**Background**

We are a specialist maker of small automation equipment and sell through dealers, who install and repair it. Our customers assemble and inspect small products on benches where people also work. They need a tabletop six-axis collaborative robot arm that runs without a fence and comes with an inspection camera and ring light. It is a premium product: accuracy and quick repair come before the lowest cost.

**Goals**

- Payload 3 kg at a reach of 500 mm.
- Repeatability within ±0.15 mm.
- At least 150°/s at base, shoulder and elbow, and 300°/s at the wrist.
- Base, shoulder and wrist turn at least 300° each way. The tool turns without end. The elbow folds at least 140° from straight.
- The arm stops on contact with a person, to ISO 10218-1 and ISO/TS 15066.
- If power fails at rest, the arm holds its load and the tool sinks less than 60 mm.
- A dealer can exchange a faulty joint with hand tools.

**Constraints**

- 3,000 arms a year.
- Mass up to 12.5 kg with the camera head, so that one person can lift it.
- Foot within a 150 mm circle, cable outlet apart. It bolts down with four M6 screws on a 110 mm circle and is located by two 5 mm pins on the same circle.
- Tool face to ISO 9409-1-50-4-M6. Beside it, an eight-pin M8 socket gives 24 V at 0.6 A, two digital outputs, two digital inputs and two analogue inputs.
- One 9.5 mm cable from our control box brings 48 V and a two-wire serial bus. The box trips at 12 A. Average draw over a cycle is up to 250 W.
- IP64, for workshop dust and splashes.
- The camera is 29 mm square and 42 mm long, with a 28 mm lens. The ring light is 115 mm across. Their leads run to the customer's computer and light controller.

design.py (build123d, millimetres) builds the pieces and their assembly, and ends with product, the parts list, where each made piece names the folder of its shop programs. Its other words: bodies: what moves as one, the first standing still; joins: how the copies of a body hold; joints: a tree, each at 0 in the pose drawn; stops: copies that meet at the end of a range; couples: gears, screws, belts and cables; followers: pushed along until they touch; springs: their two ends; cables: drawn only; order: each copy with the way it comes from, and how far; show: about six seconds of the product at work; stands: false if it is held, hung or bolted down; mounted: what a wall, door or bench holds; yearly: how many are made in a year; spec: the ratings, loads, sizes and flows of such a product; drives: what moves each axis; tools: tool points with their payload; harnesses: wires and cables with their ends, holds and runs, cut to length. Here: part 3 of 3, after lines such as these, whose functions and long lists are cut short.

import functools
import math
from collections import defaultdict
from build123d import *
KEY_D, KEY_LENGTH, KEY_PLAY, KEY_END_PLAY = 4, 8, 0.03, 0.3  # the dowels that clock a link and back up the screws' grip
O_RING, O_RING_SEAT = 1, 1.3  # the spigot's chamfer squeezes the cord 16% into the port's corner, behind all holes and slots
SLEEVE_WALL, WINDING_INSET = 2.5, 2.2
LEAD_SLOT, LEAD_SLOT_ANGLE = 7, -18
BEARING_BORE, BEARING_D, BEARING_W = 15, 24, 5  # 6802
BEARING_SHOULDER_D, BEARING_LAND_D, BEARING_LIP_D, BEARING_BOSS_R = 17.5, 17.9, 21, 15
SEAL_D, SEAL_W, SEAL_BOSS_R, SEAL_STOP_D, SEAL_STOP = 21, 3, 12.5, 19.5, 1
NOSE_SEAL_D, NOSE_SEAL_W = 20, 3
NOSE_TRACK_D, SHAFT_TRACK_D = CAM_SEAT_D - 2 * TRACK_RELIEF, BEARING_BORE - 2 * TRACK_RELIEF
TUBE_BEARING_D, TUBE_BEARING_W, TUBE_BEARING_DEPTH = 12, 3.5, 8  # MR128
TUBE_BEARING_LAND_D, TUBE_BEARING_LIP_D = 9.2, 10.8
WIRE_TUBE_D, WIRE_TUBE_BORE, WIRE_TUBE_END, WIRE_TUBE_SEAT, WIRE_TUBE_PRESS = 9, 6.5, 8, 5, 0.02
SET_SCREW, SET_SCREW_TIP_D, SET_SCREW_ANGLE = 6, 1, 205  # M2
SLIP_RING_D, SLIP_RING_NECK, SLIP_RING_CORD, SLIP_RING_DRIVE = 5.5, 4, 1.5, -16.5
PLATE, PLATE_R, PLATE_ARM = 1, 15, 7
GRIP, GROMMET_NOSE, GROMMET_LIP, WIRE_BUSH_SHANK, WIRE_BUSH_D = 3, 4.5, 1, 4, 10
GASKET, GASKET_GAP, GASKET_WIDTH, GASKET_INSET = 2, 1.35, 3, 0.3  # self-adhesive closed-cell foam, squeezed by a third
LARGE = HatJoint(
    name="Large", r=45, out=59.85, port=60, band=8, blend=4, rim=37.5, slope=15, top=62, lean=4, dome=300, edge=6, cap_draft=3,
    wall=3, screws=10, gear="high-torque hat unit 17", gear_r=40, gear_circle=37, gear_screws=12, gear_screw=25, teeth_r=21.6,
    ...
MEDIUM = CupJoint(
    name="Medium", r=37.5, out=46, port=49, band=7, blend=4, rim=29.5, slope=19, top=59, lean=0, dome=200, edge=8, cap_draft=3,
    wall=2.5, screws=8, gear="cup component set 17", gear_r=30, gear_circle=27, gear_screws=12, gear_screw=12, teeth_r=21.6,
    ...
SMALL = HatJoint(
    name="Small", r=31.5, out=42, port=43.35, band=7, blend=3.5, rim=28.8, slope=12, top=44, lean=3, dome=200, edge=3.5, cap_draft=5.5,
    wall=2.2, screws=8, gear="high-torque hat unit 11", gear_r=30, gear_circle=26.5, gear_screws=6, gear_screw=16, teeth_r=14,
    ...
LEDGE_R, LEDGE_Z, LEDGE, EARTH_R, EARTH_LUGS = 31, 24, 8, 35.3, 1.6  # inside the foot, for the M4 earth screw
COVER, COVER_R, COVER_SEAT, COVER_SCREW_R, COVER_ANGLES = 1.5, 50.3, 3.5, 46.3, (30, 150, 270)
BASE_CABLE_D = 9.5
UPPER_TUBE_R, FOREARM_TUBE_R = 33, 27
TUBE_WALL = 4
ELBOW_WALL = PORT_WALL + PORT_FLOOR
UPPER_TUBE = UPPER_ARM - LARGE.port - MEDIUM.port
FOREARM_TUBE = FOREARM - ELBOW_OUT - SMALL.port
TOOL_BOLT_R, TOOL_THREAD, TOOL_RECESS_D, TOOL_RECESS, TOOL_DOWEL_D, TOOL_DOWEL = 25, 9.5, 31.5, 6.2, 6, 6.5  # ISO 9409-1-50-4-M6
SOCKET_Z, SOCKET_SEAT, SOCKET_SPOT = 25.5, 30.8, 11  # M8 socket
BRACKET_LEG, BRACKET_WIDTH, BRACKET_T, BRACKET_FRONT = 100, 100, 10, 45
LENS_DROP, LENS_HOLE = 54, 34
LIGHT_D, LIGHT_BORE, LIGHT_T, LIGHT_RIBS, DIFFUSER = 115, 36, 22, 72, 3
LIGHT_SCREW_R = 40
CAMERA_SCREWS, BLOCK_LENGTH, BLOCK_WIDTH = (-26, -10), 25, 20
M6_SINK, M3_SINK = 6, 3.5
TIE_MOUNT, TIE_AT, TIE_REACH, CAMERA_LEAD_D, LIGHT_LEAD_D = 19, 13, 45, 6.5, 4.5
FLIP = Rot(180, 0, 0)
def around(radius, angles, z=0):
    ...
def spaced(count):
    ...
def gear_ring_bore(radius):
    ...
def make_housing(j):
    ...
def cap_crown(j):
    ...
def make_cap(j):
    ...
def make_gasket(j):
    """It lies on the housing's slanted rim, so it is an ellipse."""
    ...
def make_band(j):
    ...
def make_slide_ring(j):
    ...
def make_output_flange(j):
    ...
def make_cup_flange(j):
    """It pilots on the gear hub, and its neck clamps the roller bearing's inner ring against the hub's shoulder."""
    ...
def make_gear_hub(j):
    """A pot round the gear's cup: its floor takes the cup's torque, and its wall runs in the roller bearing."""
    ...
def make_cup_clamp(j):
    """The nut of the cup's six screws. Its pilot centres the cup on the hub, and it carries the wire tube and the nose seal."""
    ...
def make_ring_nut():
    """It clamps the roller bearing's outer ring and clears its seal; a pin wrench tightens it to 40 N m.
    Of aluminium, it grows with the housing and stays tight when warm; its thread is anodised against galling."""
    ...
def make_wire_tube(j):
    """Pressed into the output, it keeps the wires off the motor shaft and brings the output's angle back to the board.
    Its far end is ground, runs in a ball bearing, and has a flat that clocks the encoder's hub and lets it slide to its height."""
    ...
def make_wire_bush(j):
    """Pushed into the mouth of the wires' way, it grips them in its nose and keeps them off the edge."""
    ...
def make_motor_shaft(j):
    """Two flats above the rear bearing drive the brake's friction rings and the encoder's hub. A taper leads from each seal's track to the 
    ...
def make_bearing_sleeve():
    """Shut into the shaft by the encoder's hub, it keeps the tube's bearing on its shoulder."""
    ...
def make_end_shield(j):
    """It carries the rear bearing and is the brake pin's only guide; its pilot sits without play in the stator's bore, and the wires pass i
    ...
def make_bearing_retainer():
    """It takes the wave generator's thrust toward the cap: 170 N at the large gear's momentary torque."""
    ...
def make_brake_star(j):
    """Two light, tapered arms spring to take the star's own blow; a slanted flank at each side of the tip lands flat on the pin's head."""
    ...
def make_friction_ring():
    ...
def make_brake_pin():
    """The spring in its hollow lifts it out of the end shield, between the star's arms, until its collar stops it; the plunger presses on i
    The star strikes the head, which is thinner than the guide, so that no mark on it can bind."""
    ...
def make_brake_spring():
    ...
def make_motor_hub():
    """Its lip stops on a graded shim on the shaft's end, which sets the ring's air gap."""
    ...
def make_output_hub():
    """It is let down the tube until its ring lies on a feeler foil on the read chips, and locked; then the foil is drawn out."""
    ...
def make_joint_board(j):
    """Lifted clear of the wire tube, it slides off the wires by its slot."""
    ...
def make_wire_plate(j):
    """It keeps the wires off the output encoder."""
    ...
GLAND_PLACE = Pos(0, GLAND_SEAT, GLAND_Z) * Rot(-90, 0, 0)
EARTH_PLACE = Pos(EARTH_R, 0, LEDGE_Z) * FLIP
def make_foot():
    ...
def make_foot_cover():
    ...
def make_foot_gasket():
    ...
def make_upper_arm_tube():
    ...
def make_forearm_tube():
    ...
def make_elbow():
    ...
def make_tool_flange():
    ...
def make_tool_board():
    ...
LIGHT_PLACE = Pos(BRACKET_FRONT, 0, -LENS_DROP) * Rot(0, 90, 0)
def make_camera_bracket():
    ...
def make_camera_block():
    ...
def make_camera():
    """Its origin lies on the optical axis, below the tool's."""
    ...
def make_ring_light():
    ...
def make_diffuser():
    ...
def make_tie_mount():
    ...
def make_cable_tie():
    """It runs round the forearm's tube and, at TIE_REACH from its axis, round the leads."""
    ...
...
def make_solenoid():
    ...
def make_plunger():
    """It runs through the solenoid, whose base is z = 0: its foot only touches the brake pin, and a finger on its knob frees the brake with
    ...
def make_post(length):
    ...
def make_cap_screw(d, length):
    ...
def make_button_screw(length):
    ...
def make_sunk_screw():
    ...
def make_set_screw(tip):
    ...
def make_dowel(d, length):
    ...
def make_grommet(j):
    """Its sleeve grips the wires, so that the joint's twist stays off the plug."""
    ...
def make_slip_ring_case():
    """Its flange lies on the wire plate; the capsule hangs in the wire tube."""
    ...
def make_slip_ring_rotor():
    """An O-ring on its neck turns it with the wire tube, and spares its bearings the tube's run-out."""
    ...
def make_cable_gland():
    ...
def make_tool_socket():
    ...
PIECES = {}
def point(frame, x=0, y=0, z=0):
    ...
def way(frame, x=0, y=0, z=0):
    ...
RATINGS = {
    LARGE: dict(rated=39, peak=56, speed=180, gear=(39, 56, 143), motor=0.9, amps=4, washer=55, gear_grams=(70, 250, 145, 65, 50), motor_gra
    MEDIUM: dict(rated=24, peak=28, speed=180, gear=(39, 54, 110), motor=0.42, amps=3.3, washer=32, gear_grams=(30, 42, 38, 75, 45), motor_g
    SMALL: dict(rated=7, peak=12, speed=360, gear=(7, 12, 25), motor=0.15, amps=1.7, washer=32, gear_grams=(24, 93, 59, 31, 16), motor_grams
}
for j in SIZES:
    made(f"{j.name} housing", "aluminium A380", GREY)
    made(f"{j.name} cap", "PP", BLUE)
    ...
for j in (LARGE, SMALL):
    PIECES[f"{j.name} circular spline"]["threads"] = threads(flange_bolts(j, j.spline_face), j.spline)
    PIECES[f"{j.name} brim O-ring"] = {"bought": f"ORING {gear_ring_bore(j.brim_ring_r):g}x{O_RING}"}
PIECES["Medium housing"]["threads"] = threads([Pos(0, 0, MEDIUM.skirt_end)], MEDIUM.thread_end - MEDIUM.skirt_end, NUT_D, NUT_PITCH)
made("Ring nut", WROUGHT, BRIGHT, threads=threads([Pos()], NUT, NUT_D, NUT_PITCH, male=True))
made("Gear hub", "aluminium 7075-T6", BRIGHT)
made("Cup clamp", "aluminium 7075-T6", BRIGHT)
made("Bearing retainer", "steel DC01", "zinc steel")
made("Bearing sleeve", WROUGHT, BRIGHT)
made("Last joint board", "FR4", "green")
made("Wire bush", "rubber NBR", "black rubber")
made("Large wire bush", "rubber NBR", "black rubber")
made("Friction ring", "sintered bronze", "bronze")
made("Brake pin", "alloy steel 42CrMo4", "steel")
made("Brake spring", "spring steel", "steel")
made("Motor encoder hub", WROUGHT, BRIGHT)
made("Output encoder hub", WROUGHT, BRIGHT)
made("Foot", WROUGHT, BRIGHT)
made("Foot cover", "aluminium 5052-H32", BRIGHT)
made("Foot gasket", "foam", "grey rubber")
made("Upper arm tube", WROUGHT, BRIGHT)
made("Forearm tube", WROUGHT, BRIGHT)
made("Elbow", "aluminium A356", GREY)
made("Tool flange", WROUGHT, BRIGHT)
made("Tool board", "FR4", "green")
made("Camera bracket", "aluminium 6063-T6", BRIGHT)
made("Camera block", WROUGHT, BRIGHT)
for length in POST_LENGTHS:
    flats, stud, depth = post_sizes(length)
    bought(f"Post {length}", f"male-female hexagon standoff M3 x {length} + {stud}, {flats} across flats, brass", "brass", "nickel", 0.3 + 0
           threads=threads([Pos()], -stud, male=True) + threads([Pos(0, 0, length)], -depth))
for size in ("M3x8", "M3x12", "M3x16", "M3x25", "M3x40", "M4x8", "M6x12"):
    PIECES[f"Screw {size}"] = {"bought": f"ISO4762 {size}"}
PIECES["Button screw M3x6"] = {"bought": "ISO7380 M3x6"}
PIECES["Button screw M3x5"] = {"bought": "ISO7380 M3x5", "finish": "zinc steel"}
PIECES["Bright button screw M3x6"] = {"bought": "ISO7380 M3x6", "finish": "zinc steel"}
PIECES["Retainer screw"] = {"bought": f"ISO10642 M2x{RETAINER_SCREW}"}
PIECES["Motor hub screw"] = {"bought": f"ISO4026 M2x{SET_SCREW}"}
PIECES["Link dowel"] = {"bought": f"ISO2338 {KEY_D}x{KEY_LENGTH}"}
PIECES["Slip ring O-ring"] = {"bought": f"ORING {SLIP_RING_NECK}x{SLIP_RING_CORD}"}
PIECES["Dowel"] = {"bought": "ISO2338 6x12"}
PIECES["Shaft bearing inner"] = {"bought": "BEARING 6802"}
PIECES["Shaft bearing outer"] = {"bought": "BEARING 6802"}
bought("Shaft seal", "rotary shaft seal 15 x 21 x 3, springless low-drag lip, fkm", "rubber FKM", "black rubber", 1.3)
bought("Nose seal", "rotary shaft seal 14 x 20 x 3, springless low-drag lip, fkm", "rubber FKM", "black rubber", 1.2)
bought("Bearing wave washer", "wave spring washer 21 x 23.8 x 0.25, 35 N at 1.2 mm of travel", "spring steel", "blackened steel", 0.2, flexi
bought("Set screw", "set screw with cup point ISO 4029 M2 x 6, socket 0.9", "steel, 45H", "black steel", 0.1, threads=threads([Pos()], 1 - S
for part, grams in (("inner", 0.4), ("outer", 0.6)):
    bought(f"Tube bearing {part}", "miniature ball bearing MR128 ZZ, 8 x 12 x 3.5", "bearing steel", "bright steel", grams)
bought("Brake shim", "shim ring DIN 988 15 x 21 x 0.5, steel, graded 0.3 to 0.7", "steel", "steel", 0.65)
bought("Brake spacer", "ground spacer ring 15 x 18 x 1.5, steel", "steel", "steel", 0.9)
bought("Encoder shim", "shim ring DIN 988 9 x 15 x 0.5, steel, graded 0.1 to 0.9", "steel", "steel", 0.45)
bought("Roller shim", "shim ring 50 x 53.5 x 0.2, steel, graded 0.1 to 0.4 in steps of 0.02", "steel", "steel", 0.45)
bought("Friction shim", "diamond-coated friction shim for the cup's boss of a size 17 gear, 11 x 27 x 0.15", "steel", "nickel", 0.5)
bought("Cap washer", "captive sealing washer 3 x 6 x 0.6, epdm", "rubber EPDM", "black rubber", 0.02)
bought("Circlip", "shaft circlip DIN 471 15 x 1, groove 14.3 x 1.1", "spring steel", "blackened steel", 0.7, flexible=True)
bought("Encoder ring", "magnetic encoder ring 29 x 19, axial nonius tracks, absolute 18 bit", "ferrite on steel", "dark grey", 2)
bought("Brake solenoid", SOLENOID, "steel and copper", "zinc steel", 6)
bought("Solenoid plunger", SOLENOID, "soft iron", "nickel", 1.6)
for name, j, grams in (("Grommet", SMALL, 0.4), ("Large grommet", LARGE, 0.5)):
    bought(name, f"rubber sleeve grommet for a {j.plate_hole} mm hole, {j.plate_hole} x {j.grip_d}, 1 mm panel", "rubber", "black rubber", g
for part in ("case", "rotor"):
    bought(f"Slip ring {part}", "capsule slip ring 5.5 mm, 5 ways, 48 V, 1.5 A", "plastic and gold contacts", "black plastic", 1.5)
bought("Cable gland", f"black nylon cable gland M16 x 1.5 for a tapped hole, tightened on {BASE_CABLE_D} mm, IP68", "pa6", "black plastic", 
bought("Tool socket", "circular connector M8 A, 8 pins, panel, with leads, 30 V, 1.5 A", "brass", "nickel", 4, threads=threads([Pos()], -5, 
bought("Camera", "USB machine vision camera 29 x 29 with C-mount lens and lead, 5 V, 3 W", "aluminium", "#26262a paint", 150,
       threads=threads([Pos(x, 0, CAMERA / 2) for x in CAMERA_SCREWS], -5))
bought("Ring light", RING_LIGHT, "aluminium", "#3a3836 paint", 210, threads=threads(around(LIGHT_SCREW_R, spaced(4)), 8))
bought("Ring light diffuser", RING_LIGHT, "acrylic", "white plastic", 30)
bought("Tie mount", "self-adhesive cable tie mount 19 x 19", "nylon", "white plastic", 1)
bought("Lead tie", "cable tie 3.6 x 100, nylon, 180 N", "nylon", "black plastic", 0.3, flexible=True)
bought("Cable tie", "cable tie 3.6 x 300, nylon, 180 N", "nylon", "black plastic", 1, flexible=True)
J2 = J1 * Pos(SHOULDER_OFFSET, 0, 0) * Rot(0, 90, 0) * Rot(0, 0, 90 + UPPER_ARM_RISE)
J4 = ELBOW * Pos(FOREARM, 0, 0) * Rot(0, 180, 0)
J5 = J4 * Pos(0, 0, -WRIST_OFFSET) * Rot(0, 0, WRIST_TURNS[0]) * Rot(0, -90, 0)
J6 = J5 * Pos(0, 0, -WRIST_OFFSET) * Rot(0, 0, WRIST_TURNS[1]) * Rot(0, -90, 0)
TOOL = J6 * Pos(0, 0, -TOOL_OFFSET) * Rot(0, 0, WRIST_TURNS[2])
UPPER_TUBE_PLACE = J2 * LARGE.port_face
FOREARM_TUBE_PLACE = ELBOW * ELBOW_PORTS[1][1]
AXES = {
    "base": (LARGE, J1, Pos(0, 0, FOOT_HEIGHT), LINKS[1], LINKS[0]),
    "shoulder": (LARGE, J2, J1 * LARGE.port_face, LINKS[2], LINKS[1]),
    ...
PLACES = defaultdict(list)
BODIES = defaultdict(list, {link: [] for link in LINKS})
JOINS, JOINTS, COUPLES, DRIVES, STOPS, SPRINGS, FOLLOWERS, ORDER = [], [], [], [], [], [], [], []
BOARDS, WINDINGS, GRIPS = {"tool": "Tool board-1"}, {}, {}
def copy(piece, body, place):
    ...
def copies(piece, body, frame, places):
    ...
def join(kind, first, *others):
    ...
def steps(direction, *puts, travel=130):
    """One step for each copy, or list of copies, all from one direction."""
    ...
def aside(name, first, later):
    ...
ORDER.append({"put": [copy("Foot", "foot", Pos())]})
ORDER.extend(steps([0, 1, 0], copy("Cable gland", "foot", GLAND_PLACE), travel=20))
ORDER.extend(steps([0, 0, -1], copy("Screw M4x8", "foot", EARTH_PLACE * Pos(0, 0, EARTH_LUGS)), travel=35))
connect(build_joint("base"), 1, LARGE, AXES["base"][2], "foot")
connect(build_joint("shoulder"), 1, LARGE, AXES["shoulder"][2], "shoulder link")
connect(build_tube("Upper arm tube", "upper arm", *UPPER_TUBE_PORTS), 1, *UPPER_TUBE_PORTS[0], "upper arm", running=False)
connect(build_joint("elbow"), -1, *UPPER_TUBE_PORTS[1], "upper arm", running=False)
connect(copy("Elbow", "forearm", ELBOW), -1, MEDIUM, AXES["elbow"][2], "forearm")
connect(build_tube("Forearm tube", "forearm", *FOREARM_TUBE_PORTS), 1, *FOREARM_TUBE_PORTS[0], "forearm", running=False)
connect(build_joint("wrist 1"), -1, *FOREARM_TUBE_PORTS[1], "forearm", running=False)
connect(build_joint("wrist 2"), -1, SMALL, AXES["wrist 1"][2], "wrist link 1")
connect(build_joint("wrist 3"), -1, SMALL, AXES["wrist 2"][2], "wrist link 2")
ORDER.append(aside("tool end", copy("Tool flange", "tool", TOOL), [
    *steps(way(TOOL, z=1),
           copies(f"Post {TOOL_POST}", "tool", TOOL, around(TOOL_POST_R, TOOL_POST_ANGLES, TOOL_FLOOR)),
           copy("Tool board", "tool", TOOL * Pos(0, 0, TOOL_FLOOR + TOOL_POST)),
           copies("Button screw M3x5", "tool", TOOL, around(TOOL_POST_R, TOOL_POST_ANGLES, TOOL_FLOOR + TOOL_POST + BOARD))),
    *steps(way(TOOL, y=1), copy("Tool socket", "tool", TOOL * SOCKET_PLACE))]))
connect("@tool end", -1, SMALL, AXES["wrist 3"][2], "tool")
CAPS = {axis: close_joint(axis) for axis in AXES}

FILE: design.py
ORDER.extend(steps([0, 0, -1], copy("Foot gasket", "foot", Pos(0, 0, COVER_SEAT + GASKET_GAP - GASKET)), copy("Foot cover", "foot", Pos(0, 0, COVER_SEAT - COVER)),
                   copies("Button screw M3x6", "foot", Pos(), [p * FLIP for p in around(COVER_SCREW_R, COVER_ANGLES, COVER_SEAT - COVER)]), travel=20))
join("glue", "Foot-1", "Foot gasket-1")  # by its adhesive back

LIGHT = TOOL * LIGHT_PLACE
ORDER.append(aside("camera head", copy("Camera bracket", "tool", TOOL), [
    *steps(way(LIGHT, z=1), [copy("Ring light", "tool", LIGHT), copy("Ring light diffuser", "tool", LIGHT * Pos(0, 0, LIGHT_T - DIFFUSER))]),
    *steps(way(LIGHT, z=-1), copies("Screw M3x16", "tool", LIGHT, [p * FLIP for p in around(LIGHT_SCREW_R, spaced(4), -BRACKET_T)]),
           copy("Camera block", "tool", TOOL * Pos(0, 0, -BRACKET_T)), copy("Camera", "tool", TOOL * Pos(0, 0, -LENS_DROP))),
    *steps(way(TOOL, z=1), copies("Screw M3x40", "tool", TOOL, [Pos(x, 0, -M3_SINK) for x in CAMERA_SCREWS]),
           copy("Dowel", "tool", TOOL * Pos(0, TOOL_BOLT_R, -6)))]))
ORDER.extend(steps(way(TOOL, z=-1), "@camera head", travel=20))
for place in around(TOOL_BOLT_R, spaced(4), M6_SINK - BRACKET_T):  # each bolt comes in from the side, above the camera
    moves = (19 * Vector(way(TOOL, z=-1)), 60 * Vector(way(TOOL, y=place.position.Y)))
    ORDER.append({"put": [copy("Screw M6x12", "tool", TOOL * place * FLIP)], "path": [list(move) for move in moves]})
join("press", "Camera bracket-1", "Dowel-1")
TIE_MOUNT_PLACE = J4 * cap_crown(SMALL)
TIE_PLACE = FOREARM_TUBE_PLACE * Pos(0, 0, TIE_AT) * Rot(0, 0, -65)
LEAD_TIES = (TIE_MOUNT_PLACE * Pos(0, -1, 8.75) * Rot(0, 0, -10), J4 * Pos(113, -26, 30) * Rot(0, 13, -15), J4 * Pos(154, -41, 19) * Rot(0, 18, -15))
LOOP_TIE = J4 * Plane((-53, 25, 16), x_dir=(2, -3, 5), z_dir=(0, -5, -3)).location
ORDER.extend(steps(way(J4, z=1), copy("Tie mount", "forearm", TIE_MOUNT_PLACE), travel=20))
ORDER.append({"put": [copy("Cable tie", "forearm", TIE_PLACE), *copies("Lead tie", "forearm", Pos(), [*LEAD_TIES[:2], LOOP_TIE])], "in_place": "tied"})
join("glue", CAPS["wrist 1"], "Tie mount-1")  # it sticks by its own adhesive foam pad
join("tie", "Forearm tube-1", "Cable tie-1")
join("tie", "Tie mount-1", "Lead tie-1")

# ================================================================ wiring
# Supply: 48 V from the control box's 600 W unit, which trips at 12 A, through the base cable and from board to board.
# With motor and bridge at 85%, a joint at its rated torque and top speed takes 4.9, 3.1 or 2.15 A by its size, a large one at its peak 6.9 A,
# and the tool 0.4 A. All axes lifting the payload at top speed take 10.7 A; the box eases a move that would ask over 11.
# Each pole has four wires and four contacts. As far as wrist 1 they are AWG22, 4 A each in the bundle, so that three would do; beyond it they
# are AWG26, 2 A each, for 4.7 A in all, behind a 7 A fuse on each wrist's board. A 1 A fuse on the last board guards the slip ring.
# The RS-485 bus is a pair of its own, twisted to a lay of 15 mm from plug to plug; it ends in 120 ohms on the tool board.
# Earth: the cable's earth core and screen go to a screw in the foot; two wires take it on, and a ring pad under one post of each board bonds
# that housing, and at last the tool flange. The control box earths the 0 V, so a chafed wire trips the supply.
# Each joint board makes 12 V, 0.6 A (gate drivers) and 3.3 V (controller, both encoders, current and heat sensing).
# Brakes: each board chops the 48 V for its 12 V solenoid; 0.7 A for 30 ms draw it in, and 140 mA hold it.
# Phase currents: an amplifier at each shunt gives 0.1 V an amp up to 16 A, in a wrist 0.4 V up to 4 A; the peak torques take 5.7, 3.9 and 2.9 A.
# Motors: the board's three half bridges, by three leads. Brake solenoids and encoder chips sit on the board itself.
# Tool: 48 V and the bus cross wrist 3 by a slip ring; the tool board gives 24 V, 0.6 A, two outputs and four inputs to the M8 socket;
# Stop: at the button on the pendant the control box slows the arm and opens the 48 V; the bridges lose power and the springs lift the brake pins into the stars.
SUPPLY_AMPS, ELBOW_AMPS, WRIST_AMPS, TOOL_AMPS, WRIST_FUSE, TOOL_FUSE = 12, 3.1, 2.15, 0.4, 7, 1
POWER = ("+48V",) * 4 + ("GND",) * 4 + ("PE",) * 2
TOOL_POWER, PAIR, FUSED = ("+48V", "GND", "PE"), ("BUS_A", "BUS_B"), "FUSED_48V"
PAIR_GAUGE, PAIR_AMPS = 30, 0.05
PHASES = ("MOTOR_U", "MOTOR_V", "MOTOR_W")
TOOL_NETS = ("AI2", "AI3", "DI1", "DI0", "+24V", "DO1", "DO0", "GND")
BUS_COLOURS = dict(zip(TOOL_POWER + PAIR, ("red", "black", "green-yellow", "white", "blue")))
PHASE_COLOURS = ("brown", "yellow", "green")
TOOL_COLOURS = ("white", "brown", "green", "yellow", "grey", "pink", "blue", "red")
AXIS_PLUG_ANGLE, PAIR_PLUG_ANGLE = 240, 97
MOTOR_LEADS = {LARGE: (20, 63), MEDIUM: (22, 63), SMALL: (24, 57)}  # gauge and length
ARCHES = {LARGE: (35, 36), MEDIUM: (35, 33), SMALL: (29, 29)}  # of power and bus, from the plug to the grommet
BOWS = (-0.9, 2.3)  # of power and bus, to opposite sides of the wire tube
TWIST_SLACK, PAIR_REACH = 0.5, 20  # spare length along the axis; the bus goes so much further than the power to its plug
TAPE_REACH = 25  # from the open end of a tube
HARNESSES = []


def plug(axis, ref, **more):
    return {"board": BOARDS[axis], "ref": ref, **more}


def bench_plug(axis, ref):
    """The crimped contacts are threaded and pushed into their housing while the joint is on the bench, and are tested with it."""
    return plug(axis, ref, fitted_in_place=True)


def crest(j):
    """How high the wires arch over their plugs."""
    return j.board_top + (15 if j is SMALL else 20.5)


def past_flat(axis, y, top):
    """From a plug beside the board's flat, down between the flat and the housing's wall."""
    j, frame, *_ = AXES[axis]
    return [point(frame, j.sleeve - 0.5, y, top), point(frame, j.sleeve + 3.2, y, top - 6), point(frame, j.sleeve + 4.5, y, j.deck + 8)]


def by_port(axis, pair):
    """From the plug down to the port; the bus passes the flat at its far end from the motor's leads."""
    j, frame, *_ = AXES[axis]
    if pair:
        return [point(frame, 11, 14, j.plate_z + 4), *past_flat(axis, 12, j.plate_z + 3), point(frame, j.sleeve + 9, 10, j.deck)]
    return past_flat(axis, 6, j.board_top + (21 if j is LARGE else 14))

def power_wires(nets, gauge, amps, fused=False):
    """Fine-stranded wires that lie loose, so that each twists by itself."""
    return [[f"{FUSED}>{net}" if fused and net == "+48V" else net, f"a.{pin}", f"b.{pin}", f"AWG{gauge} PTFE flex {BUS_COLOURS[net]}",
             0 if net == "PE" else round(amps / nets.count(net), 2)] for pin, net in enumerate(nets, 1)]


def pair_wires():
    return [[net, f"a.{pin}", f"b.{pin}", f"AWG{PAIR_GAUGE} PTFE flex {BUS_COLOURS[net]}", PAIR_AMPS] for pin, net in enumerate(PAIR, 1)]


def lead(on, frame, pitch):
    """Wires that leave a bought unit along the frame's x, side by side in y."""
    return {"on": on, "by": "lead", "at": point(frame), "out": way(frame, x=1), "row": way(frame, y=1), "pitch": pitch}


def taped(piece, place, inside_r, z, **more):
    return {"by": "tape", "on": f"{piece}-1", "at": point(place, inside_r - 2, 0, z), "along": way(place, z=1), **more}


def harness(name, after, a, b, via, wires, holds=None, twisted=False):
    run = {"via": ["a", *via, "b"], "cover": "twisted"} if twisted else ["a", *via, "b"]
    HARNESSES.append({"name": name, "after": after, "ends": {"a": a, "b": b}, "holds": holds or {}, "runs": [run], "wires": wires})


def motor_leads(axis):
    j, frame, *_ = AXES[axis]
    slot, (gauge, length) = frame * Rot(0, 0, LEAD_SLOT_ANGLE) * Pos(j.stator_r - WINDING_INSET, 0, j.stack_top + 1.5), MOTOR_LEADS[j]
    wires = [[net, f"a.{k + 1}", f"b.{k + 1}", f"AWG{gauge} PTFE {PHASE_COLOURS[k]}", RATINGS[j]["amps"]] for k, net in enumerate(PHASES)]
    harness(f"Motor leads, {axis}", f"@{axis} board", bench_plug(axis, "J3"), lead(WINDINGS[axis], slot, 1.6),
            [length, *past_flat(axis, -7, crest(j) - 1), point(slot, x=5)], wires)


def joint_wires(name, axis, pair, far, via, amps, **holds):
    """A joint's own power wires or bus pair: gripped at both ends of its wire tube, they twist along the axis only, and leave the output with their plug on."""
    j, frame, *_ = AXES[axis]
    top, bottom = j.plate_z + PLATE + GROMMET_NOSE - 1, j.wire_exit - j.bush_nose + 1
    beside = j.grip_d / 2 - 0.2 if pair else -0.5
    holds |= {hold: {"by": piece, "at": point(frame, 0, beside, z), "along": way(frame, z=-1)} for hold, piece, z in zip(("grommet", "bush"), GRIPS[axis], (top, bottom))}
    bow = [point(frame, 0, BOWS[pair], top + share * (bottom - top)) for share in (0.35, 0.65)]
    arch = point(frame * Rot(0, 0, PAIR_PLUG_ANGLE if pair else AXIS_PLUG_ANGLE), 9, 0, top + 4.5)
    harness(f"{name} {'bus' if pair else 'wires'}", GRIPS[axis][1], bench_plug(axis, "J4" if pair else "J1") | {"keyed": "label"}, far,
            [ARCHES[j][pair], arch, "grommet", round(top - bottom + TWIST_SLACK, 1), *bow, "bush", *via],
            pair_wires() if pair else power_wires(POWER, j.gauge, amps, j is SMALL), holds, pair)


def port_plug(axis, pair, after=None):
    return plug(axis, "J5" if pair else "J2", after=after or f"@{axis} joint")


def to_board(axis, pair, length):
    """The last stretch of a run: in by the port, and up to the plug."""
    return [length + PAIR_REACH * pair, *by_port(axis, pair)[::-1]]


def wrists_amps(count):
    return count * WRIST_AMPS + TOOL_AMPS


def foot_plug(pair, side, **more):
    """One half of the two plug pairs at which the base joint parts from the foot and its cable."""
    place = Rot(0, 0, -50 * pair) * Pos(0, (3 if pair else 5.5) - LEDGE_R, LEDGE_Z + LEDGE)
    return {"on": "Foot-1", "by": "Micro-Fit 2x1" if pair else "Micro-Fit 2x5", "at": point(place), "out": [0, 0, side], "row": way(place, x=1), **more}


def earth_lug(layer, turn):
    place = EARTH_PLACE * Pos(0, 0, layer * EARTH_LUGS / 2) * Rot(0, 0, turn)
    return {"on": "Screw M4x8-1", "by": "ring M4", "at": point(place), "out": way(place, x=-1), "row": way(place, z=1)}


for axis in AXES:
    motor_leads(axis)
# net, core of the base cable, its pin in the foot, mm2, amps
CORES = [(net, core, f"b.{core}", 0.5, SUPPLY_AMPS / POWER.count(net)) for core, net in enumerate(POWER, 1) if net != "PE"]
CORES += [(net, len(POWER) + pin, f"bus.{pin}", 0.14, PAIR_AMPS) for pin, net in enumerate(PAIR, 1)]
HARNESSES.append({  # it runs on for six metres to its plug at the control box
    "name": "Base cable", "after": "Screw M4x8-1",
    "ends": {"box": {"by": "open", "at": point(GLAND_PLACE, z=110), "out": [0, -1, 0]},
             "strip": {"by": "strip", "at": point(GLAND_PLACE, z=-25), "along": [0, -1, 0]},
             "earth": earth_lug(0, -30), "bond": earth_lug(1, 20),
             "b": foot_plug(False, -1, fitted_in_place=True), "bus": foot_plug(True, -1, fitted_in_place=True)},
    "holds": {"gland": {"by": "Cable gland-1", "at": point(GLAND_PLACE, z=15.5), "along": [0, -1, 0]}},
    "runs": [["box", 95, "gland", 40.5, "strip"], ["strip", 75, "b"], {"via": ["strip", 70, "bus"], "cover": "twisted"}, ["strip", 60, "earth"], ["b", 50, "bond"]],
    "cables": [{"kind": "8x0.5 + 0.75 + 1x2x0.14 screened twisted pair cable", "d": BASE_CABLE_D, "from": "box", "to": "strip",
                "cores": [*([net, str(core), str(core), f"{BUS_COLOURS[net]} {size} mm2", amps] for net, core, _, size, amps in CORES),
                          ["PE", "9", "9", "green-yellow 0.75 mm2", 0], ["PE", "10", "10", "grey 0.25 mm2", 0]]}],  # 10 is the screen's drain wire
    "wires": [*([net, f"strip.{core}", pin, f"{size} mm2 {BUS_COLOURS[net]}", amps] for net, core, pin, size, amps in CORES),
              ["PE", "strip.9", "earth.1", "0.75 mm2 green-yellow"], ["PE", "strip.10", "earth.1", "0.25 mm2 grey"],
              *(["PE", "bond.1", f"b.{pin}", "0.5 mm2 green-yellow"] for pin in (9, 10))]})
for pair in (False, True):
    side = Rot(0, 0, 15 * pair)  # in the tubes the bus is taped apart from the power
    joint_wires("Base", "base", pair, foot_plug(pair, 1, mates=f"Base cable.{'bus' if pair else 'b'}", after="@base joint"), [51], SUPPLY_AMPS)
    joint_wires("Shoulder", "shoulder", pair, port_plug("base", pair, "@shoulder joint"), to_board("base", pair, 72), SUPPLY_AMPS)
    harness(f"Upper arm {'bus' if pair else 'wires'}", "Upper arm tube-1", port_plug("shoulder", pair, "@upper arm tube"), port_plug("elbow", pair),
            [118 + PAIR_REACH * pair, *by_port("shoulder", pair), "low", 88, "high", *to_board("elbow", pair, 117)],  # taped into the loose tube, open at both ends
            pair_wires() if pair else power_wires(POWER, LARGE.gauge, ELBOW_AMPS + wrists_amps(3)),
            {tape: taped("Upper arm tube", UPPER_TUBE_PLACE * side, UPPER_TUBE_R - TUBE_WALL, z) for tape, z in (("low", TAPE_REACH), ("high", UPPER_TUBE - TAPE_REACH))}, pair)
    joint_wires("Forearm", "elbow", pair, port_plug("wrist 1", pair), [76, "elbow", 114, "tube", *to_board("wrist 1", pair, 90)], wrists_amps(3),
                elbow=taped("Elbow", FOREARM_TUBE_PLACE * side, SMALL.r - ELBOW_WALL, -14, after="Elbow-1"),
                tube=taped("Forearm tube", FOREARM_TUBE_PLACE * side, FOREARM_TUBE_R - TUBE_WALL, FOREARM_TUBE - TAPE_REACH, after="@forearm tube"))
    for axis, onward, wrists in (("wrist 1", "wrist 2", 2), ("wrist 2", "wrist 3", 1)):
        joint_wires(axis.capitalize(), axis, pair, port_plug(onward, pair), to_board(onward, pair, 53), wrists_amps(wrists))
SLIP_RING = J6 * Pos(0, 0, SMALL.plate_z + PLATE)
SLIP_RING_TOP, SLIP_RING_END = SLIP_RING * Rot(0, 0, AXIS_PLUG_ANGLE) * Pos(0, 0, 1) * Rot(0, -90, 0), SLIP_RING * Pos(0, 0, -19) * Rot(0, 90, 0)
harness("Slip ring leads", "@slip ring", bench_plug("wrist 3", "J1"), lead("Slip ring case-1", SLIP_RING_TOP * Pos(0, 0, -1), 0.9),
        [30, point(J6 * Rot(0, 0, AXIS_PLUG_ANGLE), 11, 0, crest(SMALL))], power_wires(TOOL_POWER, SMALL.gauge, TOOL_AMPS, fused=True))
harness("Slip ring bus", "@slip ring", bench_plug("wrist 3", "J4"), lead("Slip ring case-1", SLIP_RING_TOP * Pos(0, 0, 1), 0.9),
        [28, point(J6 * Rot(0, 0, PAIR_PLUG_ANGLE), 10, 0, crest(SMALL))], pair_wires(), twisted=True)
harness("Tool leads", "@wrist 3 joint", bench_plug("tool", "J1"), lead("Slip ring rotor-1", SLIP_RING_END * Pos(0, 0, -1), 0.9),
        [125, *(point(TOOL, *p) for p in ((6, -13, 32), (15, -6, 29), (11, 2, 26.5), (3, 0.5, 28), (0, 0, 35)))], power_wires(TOOL_POWER, SMALL.gauge, TOOL_AMPS))
harness("Tool bus", "@wrist 3 joint", bench_plug("tool", "J3"), lead("Slip ring rotor-1", SLIP_RING_END * Pos(0, 0, 1), 0.9),
        [120, *(point(TOOL, *p) for p in ((-16, 0, 32), (-18, -8, 29), (-10, -9, 26.5), (-3, -2, 28), (0, 0, 35)))], pair_wires(), twisted=True)
harness("Socket leads", "Tool socket-1", bench_plug("tool", "J2"), lead("Tool socket-1", TOOL * Pos(0, SOCKET_SEAT - 5, SOCKET_Z) * Rot(0, 0, -90), 0.8),
        [25, point(TOOL, 0, 12, 31.5)], [[net, f"a.{k + 1}", f"b.{k + 1}", f"AWG28 PTFE {TOOL_COLOURS[k]}", 0.6 if k > 3 else 0.02] for k, net in enumerate(TOOL_NETS)])


def strapped_lead(d, *stations):
    """A lead through stations (link, frame, x, y, z), each passed in the direction of its neighbours."""
    spots = [Vector(point(*station[1:])) for station in stations]
    ways = [(b - a).normalized() for a, b in zip(spots[:1] + spots, spots[1:] + spots[-1:])]
    return {"d": d, "finish": "black rubber", "through": [[station[0], list(spot), list(along)] for station, spot, along in zip(stations, spots, ways)]}


# The camera's and the light's own leads are no part of the arm's wiring: the user straps them on outside, with a loop over the wrist,
# and takes them to a computer (5 V) and light controller (24 V). While they are on, the program keeps each wrist
# within about half a turn. They are drawn without their cores and plugs
SIDE_BY_SIDE = (CAMERA_LEAD_D + LIGHT_LEAD_D) / 2
CABLES = [
    strapped_lead(
        CAMERA_LEAD_D, *(("tool", TOOL, *p) for p in ((-62, 0, -LENS_DROP), (-76, -3, -LENS_DROP), (-96, 18, -52), (-76, 52, -34), (-23, 69, -10))),
        *(("wrist link 1", J5, *p) for p in ((-58, 36, 15), (-46, -8, 40), (-13, -40, 20), (32, -50, -23), (67, -39, -54))),
        ("forearm", LOOP_TIE), ("forearm", J4, -32, 9, 44), *(("forearm", tie) for tie in LEAD_TIES),
        *(("upper arm", J2, *p) for p in ((186, -12, -74), (147, 37, -10), (122, 20, 32), (88, -22, 42), (55, -42, 52))),
        *(("foot", Pos(), *p) for p in ((-62, 180, 85), (-58, 200, 22), (-55, 230, 5), (-52, 260, 3.5)))),
    strapped_lead(
        LIGHT_LEAD_D, *(("tool", TOOL, *p) for p in ((BRACKET_FRONT, 54, -LENS_DROP), (30, 54, -LENS_DROP), (-25, 42, -42), (-42, 58, -24), (-22, 72, -15))),
        *(("wrist link 1", J5, *p) for p in ((-61, 39, 19), (-48, -8, 46), (-10, -35, 22), (37, -39, -26), (67, -44, -72))),
        ("forearm", LOOP_TIE, 0, SIDE_BY_SIDE), ("forearm", J4, -36, 5, 44), *(("forearm", tie, 0, SIDE_BY_SIDE) for tie in LEAD_TIES),
        *(("upper arm", J2, *p) for p in ((180, 22, -50), (138, 38, 0), (116, 17, 32), (84, -20, 47), (54, -41, 58))),
        *(("foot", Pos(), *p) for p in ((-68, 183, 85), (-64, 201, 22), (-62, 230, 4), (-60, 260, 2.5)))),
]


def placed(name, piece):
    return [place * piece for place in PLACES[name]]


if __name__ == "__main__":
    assembly = Compound(children=[
        *placed("Foot", make_foot()),  # Foot
        *placed("Foot cover", make_foot_cover()),  # Foot cover
        *placed("Foot gasket", make_foot_gasket()),  # Foot gasket
        *placed("Upper arm tube", make_upper_arm_tube()),  # Upper arm tube
        *placed("Elbow", make_elbow()),  # Elbow
        *placed("Forearm tube", make_forearm_tube()),  # Forearm tube
        *placed("Tool flange", make_tool_flange()),  # Tool flange
        *placed("Tool board", make_tool_board()),  # Tool board
        *placed("Large housing", make_housing(LARGE)),  # Large housing
        *placed("Large cap", make_cap(LARGE)),  # Large cap
        *placed("Large gasket", make_gasket(LARGE)),  # Large gasket
        *placed("Large band", make_band(LARGE)),  # Large band
        *placed("Large slide ring", make_slide_ring(LARGE)),  # Large slide ring
        *placed("Large output flange", make_output_flange(LARGE)),  # Large output flange
        *placed("Large wire tube", make_wire_tube(LARGE)),  # Large wire tube
        *placed("Large motor shaft", make_motor_shaft(LARGE)),  # Large motor shaft
        *placed("Large end shield", make_end_shield(LARGE)),  # Large end shield
        *placed("Large joint board", make_joint_board(LARGE)),  # Large joint board
        *placed("Large wire plate", make_wire_plate(LARGE)),  # Large wire plate
        *placed("Large brake star", make_brake_star(LARGE)),  # Large brake star
        *placed("Large flexspline", make_flexspline(LARGE)),  # Large flexspline
        *placed("Large bearing outer ring", make_outer_ring(LARGE)),  # Large bearing outer ring
        *placed("Large bearing inner ring", make_inner_ring(LARGE)),  # Large bearing inner ring
        *placed("Large circular spline", make_circular_spline(LARGE)),  # Large circular spline
        *placed("Large wave generator", make_wave_generator(LARGE)),  # Large wave generator
        *placed("Large stator", make_stator(LARGE)),  # Large stator
        *placed("Large winding", make_winding(LARGE)),  # Large winding
        *placed("Large rotor", make_rotor(LARGE)),  # Large rotor
        *placed("Large brake wave washer", make_brake_washer(LARGE)),  # Large brake wave washer
        *placed("Large O-ring", make_o_ring(2 * (LARGE.bore - O_RING), O_RING)),  # Large O-ring
        *placed("Large brim O-ring", make_o_ring(gear_ring_bore(LARGE.brim_ring_r), O_RING)),  # Large brim O-ring
        *placed("Large flange O-ring", make_o_ring(gear_ring_bore(LARGE.flange_ring_r), O_RING)),  # Large flange O-ring
        *placed("Medium housing", make_housing(MEDIUM)),  # Medium housing
        *placed("Medium cap", make_cap(MEDIUM)),  # Medium cap
        *placed("Medium gasket", make_gasket(MEDIUM)),  # Medium gasket
        *placed("Medium band", make_band(MEDIUM)),  # Medium band
        *placed("Medium slide ring", make_slide_ring(MEDIUM)),  # Medium slide ring
        *placed("Medium output flange", make_cup_flange(MEDIUM)),  # Medium output flange
        *placed("Medium wire tube", make_wire_tube(MEDIUM)),  # Medium wire tube
        *placed("Medium motor shaft", make_motor_shaft(MEDIUM)),  # Medium motor shaft
        *placed("Medium end shield", make_end_shield(MEDIUM)),  # Medium end shield
        *placed("Medium joint board", make_joint_board(MEDIUM)),  # Medium joint board
        *placed("Medium wire plate", make_wire_plate(MEDIUM)),  # Medium wire plate
        *placed("Medium brake star", make_brake_star(MEDIUM)),  # Medium brake star
        *placed("Medium flexspline", make_cup(MEDIUM)),  # Medium flexspline
        *placed("Medium bearing outer ring", make_roller_outer(MEDIUM)),  # Medium bearing outer ring
        *placed("Medium bearing inner ring", make_roller_inner(MEDIUM)),  # Medium bearing inner ring
        *placed("Medium circular spline", make_cup_spline(MEDIUM)),  # Medium circular spline
        *placed("Medium wave generator", make_cup_cam(MEDIUM)),  # Medium wave generator
        *placed("Medium stator", make_stator(MEDIUM)),  # Medium stator
        *placed("Medium winding", make_winding(MEDIUM)),  # Medium winding
        *placed("Medium rotor", make_rotor(MEDIUM)),  # Medium rotor
        *placed("Medium brake wave washer", make_brake_washer(MEDIUM)),  # Medium brake wave washer
        *placed("Medium O-ring", make_o_ring(2 * (MEDIUM.bore - O_RING), O_RING)),  # Medium O-ring
        *placed("Medium flange O-ring", make_o_ring(gear_ring_bore(MEDIUM.flange_ring_r), O_RING)),  # Medium flange O-ring
        *placed("Gear hub", make_gear_hub(MEDIUM)),  # Gear hub
        *placed("Cup clamp", make_cup_clamp(MEDIUM)),  # Cup clamp
        *placed("Ring nut", make_ring_nut()),  # Ring nut
        *placed("Roller shim", make_roller_shim()),  # Roller shim
        *placed("Friction shim", make_friction_shim()),  # Friction shim
        *placed("Small housing", make_housing(SMALL)),  # Small housing
        *placed("Small cap", make_cap(SMALL)),  # Small cap
        *placed("Small gasket", make_gasket(SMALL)),  # Small gasket
        *placed("Small band", make_band(SMALL)),  # Small band
        *placed("Small slide ring", make_slide_ring(SMALL)),  # Small slide ring
        *placed("Small output flange", make_output_flange(SMALL)),  # Small output flange
        *placed("Small wire tube", make_wire_tube(SMALL)),  # Small wire tube
        *placed("Small motor shaft", make_motor_shaft(SMALL)),  # Small motor shaft
        *placed("Small end shield", make_end_shield(SMALL)),  # Small end shield
        *placed("Small joint board", make_joint_board(SMALL)),  # Small joint board
        *placed("Last joint board", make_joint_board(SMALL)),  # Last joint board
        *placed("Small wire plate", make_wire_plate(SMALL)),  # Small wire plate
        *placed("Small brake star", make_brake_star(SMALL)),  # Small brake star
        *placed("Small flexspline", make_flexspline(SMALL)),  # Small flexspline
        *placed("Small bearing outer ring", make_outer_ring(SMALL)),  # Small bearing outer ring
        *placed("Small bearing inner ring", make_inner_ring(SMALL)),  # Small bearing inner ring
        *placed("Small circular spline", make_circular_spline(SMALL)),  # Small circular spline
        *placed("Small wave generator", make_wave_generator(SMALL)),  # Small wave generator
        *placed("Small stator", make_stator(SMALL)),  # Small stator
        *placed("Small winding", make_winding(SMALL)),  # Small winding
        *placed("Small rotor", make_rotor(SMALL)),  # Small rotor
        *placed("Small brake wave washer", make_brake_washer(SMALL)),  # Small brake wave washer
        *placed("Small O-ring", make_o_ring(2 * (SMALL.bore - O_RING), O_RING)),  # Small O-ring
        *placed("Small brim O-ring", make_o_ring(gear_ring_bore(SMALL.brim_ring_r), O_RING)),  # Small brim O-ring
        *placed("Small flange O-ring", make_o_ring(gear_ring_bore(SMALL.flange_ring_r), O_RING)),  # Small flange O-ring
        *placed("Friction ring", make_friction_ring()),  # Friction ring
        *placed("Brake pin", make_brake_pin()),  # Brake pin
        *placed("Brake spring", make_brake_spring()),  # Brake spring
        *placed("Circlip", make_circlip()),  # Circlip
        *placed("Encoder ring", make_encoder_ring()),  # Encoder ring
        *placed("Grommet", make_grommet(SMALL)),  # Grommet
        *placed("Large grommet", make_grommet(LARGE)),  # Large grommet
        *placed("Slip ring case", make_slip_ring_case()),  # Slip ring case
        *placed("Slip ring rotor", make_slip_ring_rotor()),  # Slip ring rotor

        *placed("Cable gland", make_cable_gland()),  # Cable gland
        *placed("Tool socket", make_tool_socket()),  # Tool socket
        *placed("Camera bracket", make_camera_bracket()),  # Camera bracket
        *placed("Camera block", make_camera_block()),  # Camera block
        *placed("Camera", make_camera()),  # Camera
        *placed("Ring light", make_ring_light()),  # Ring light
        *placed("Tie mount", make_tie_mount()),  # Tie mount
        *placed("Cable tie", make_cable_tie()),  # Cable tie
        *placed("Lead tie", make_lead_tie()),  # Lead tie
        *placed("Dowel", make_dowel(TOOL_DOWEL_D, 12)),  # Dowel
        *placed("Link dowel", make_dowel(KEY_D, KEY_LENGTH)),  # Link dowel
        *placed("Ring light diffuser", make_diffuser()),  # Ring light diffuser
        *placed("Motor encoder hub", make_motor_hub()),  # Motor encoder hub
        *placed("Output encoder hub", make_output_hub()),  # Output encoder hub
        *placed("Brake solenoid", make_solenoid()),  # Brake solenoid
        *placed("Solenoid plunger", make_plunger()),  # Solenoid plunger
        *placed("Shaft bearing inner", make_bearing_inner(BEARING_BORE, BEARING_LAND_D, BEARING_W)),  # Shaft bearing inner
        *placed("Shaft bearing outer", make_bearing_outer(BEARING_BORE, BEARING_LAND_D, BEARING_LIP_D, BEARING_D, BEARING_W)),  # Shaft bearing outer
        *placed("Shaft seal", make_lip_seal(SHAFT_TRACK_D, SEAL_D, SEAL_W)),  # Shaft seal
        *placed("Nose seal", make_lip_seal(NOSE_TRACK_D, NOSE_SEAL_D, NOSE_SEAL_W)),  # Nose seal
        *placed("Bearing wave washer", make_bearing_washer()),  # Bearing wave washer
        *placed("Tube bearing inner", make_bearing_inner(WIRE_TUBE_END, TUBE_BEARING_LAND_D, TUBE_BEARING_W)),  # Tube bearing inner
        *placed("Tube bearing outer", make_bearing_outer(WIRE_TUBE_END, TUBE_BEARING_LAND_D, TUBE_BEARING_LIP_D, TUBE_BEARING_D, TUBE_BEARING_W)),  # Tube bearing outer
        *placed("Bearing retainer", make_bearing_retainer()),  # Bearing retainer
        *placed("Retainer screw", make_sunk_screw()),  # Retainer screw
        *placed("Bearing sleeve", make_bearing_sleeve()),  # Bearing sleeve
        *placed("Wire bush", make_wire_bush(SMALL)),  # Wire bush
        *placed("Large wire bush", make_wire_bush(LARGE)),  # Large wire bush
        *placed("Encoder shim", make_encoder_shim()),  # Encoder shim
        *placed("Brake spacer", make_brake_spacer()),  # Brake spacer
        *placed("Brake shim", make_brake_shim()),  # Brake shim
        *placed("Cap washer", make_cap_washer()),  # Cap washer
        *placed("Set screw", make_set_screw(SET_SCREW_TIP_D)),  # Set screw
        *placed("Motor hub screw", make_set_screw(1.5)),  # Motor hub screw
        *placed("Slip ring O-ring", make_o_ring(SLIP_RING_NECK, SLIP_RING_CORD)),  # Slip ring O-ring
        *placed("Post 6", make_post(6)),  # Post 6
        *placed("Post 8", make_post(8)),  # Post 8
        *placed("Post 11", make_post(11)),  # Post 11
        *placed("Post 12", make_post(12)),  # Post 12
        *placed("Screw M3x8", make_cap_screw(3, 8)),  # Screw M3x8
        *placed("Screw M3x12", make_cap_screw(3, 12)),  # Screw M3x12
        *placed("Screw M3x16", make_cap_screw(3, 16)),  # Screw M3x16
        *placed("Screw M3x25", make_cap_screw(3, 25)),  # Screw M3x25
        *placed("Screw M3x40", make_cap_screw(3, 40)),  # Screw M3x40
        *placed("Screw M4x8", make_cap_screw(4, 8)),  # Screw M4x8
        *placed("Screw M6x12", make_cap_screw(6, 12)),  # Screw M6x12
        *placed("Button screw M3x5", make_button_screw(5)),  # Button screw M3x5
        *placed("Button screw M3x6", make_button_screw(6)),  # Button screw M3x6
        *placed("Bright button screw M3x6", make_button_screw(6)),  # Bright button screw M3x6
    ])

product = {
    "name": "Six-axis collaborative robot arm with inspection camera",
    "yearly": 3000,
    "pieces": PIECES,
    "bodies": dict(BODIES),
    "joins": JOINS,
    "joints": JOINTS,
    "couples": COUPLES,
    "drives": DRIVES,
    "stops": STOPS,
    "springs": SPRINGS,
    "followers": FOLLOWERS,
    "tools": [{"on": "Tool flange-1", "at": point(TOOL), "payload_kg": 3}],
    "harnesses": HARNESSES,
    "cables": CABLES,
    "order": ORDER,
    "stands": False,
    "mounted": ["Foot-1"],
    "show": [
        {"light": True, "seconds": 0.5},
        {"move": {"base": 35, "shoulder": -18, "elbow": 5, "wrist 1": -25, "wrist 2": -20, "wrist 3": 80}, "seconds": 1.3},
        {"move": {"base": -25, "shoulder": 20, "elbow": -45, "wrist 1": -10, "wrist 2": 25, "wrist 3": -20}, "seconds": 1.6},
        {"move": {"base": -45, "shoulder": 5, "elbow": 20, "wrist 1": 40, "wrist 2": -30, "wrist 3": -100}, "seconds": 1.5},
        {"move": {axis: 0 for axis in AXES}, "seconds": 1.5},
    ],
    "spec": {"grams": 11000, "volts": 48, "watts": 250, "ip": 64, "mates": [["Foot-1", "PCD 110"], ["Tool flange-1", "PCD 50"]]},
}
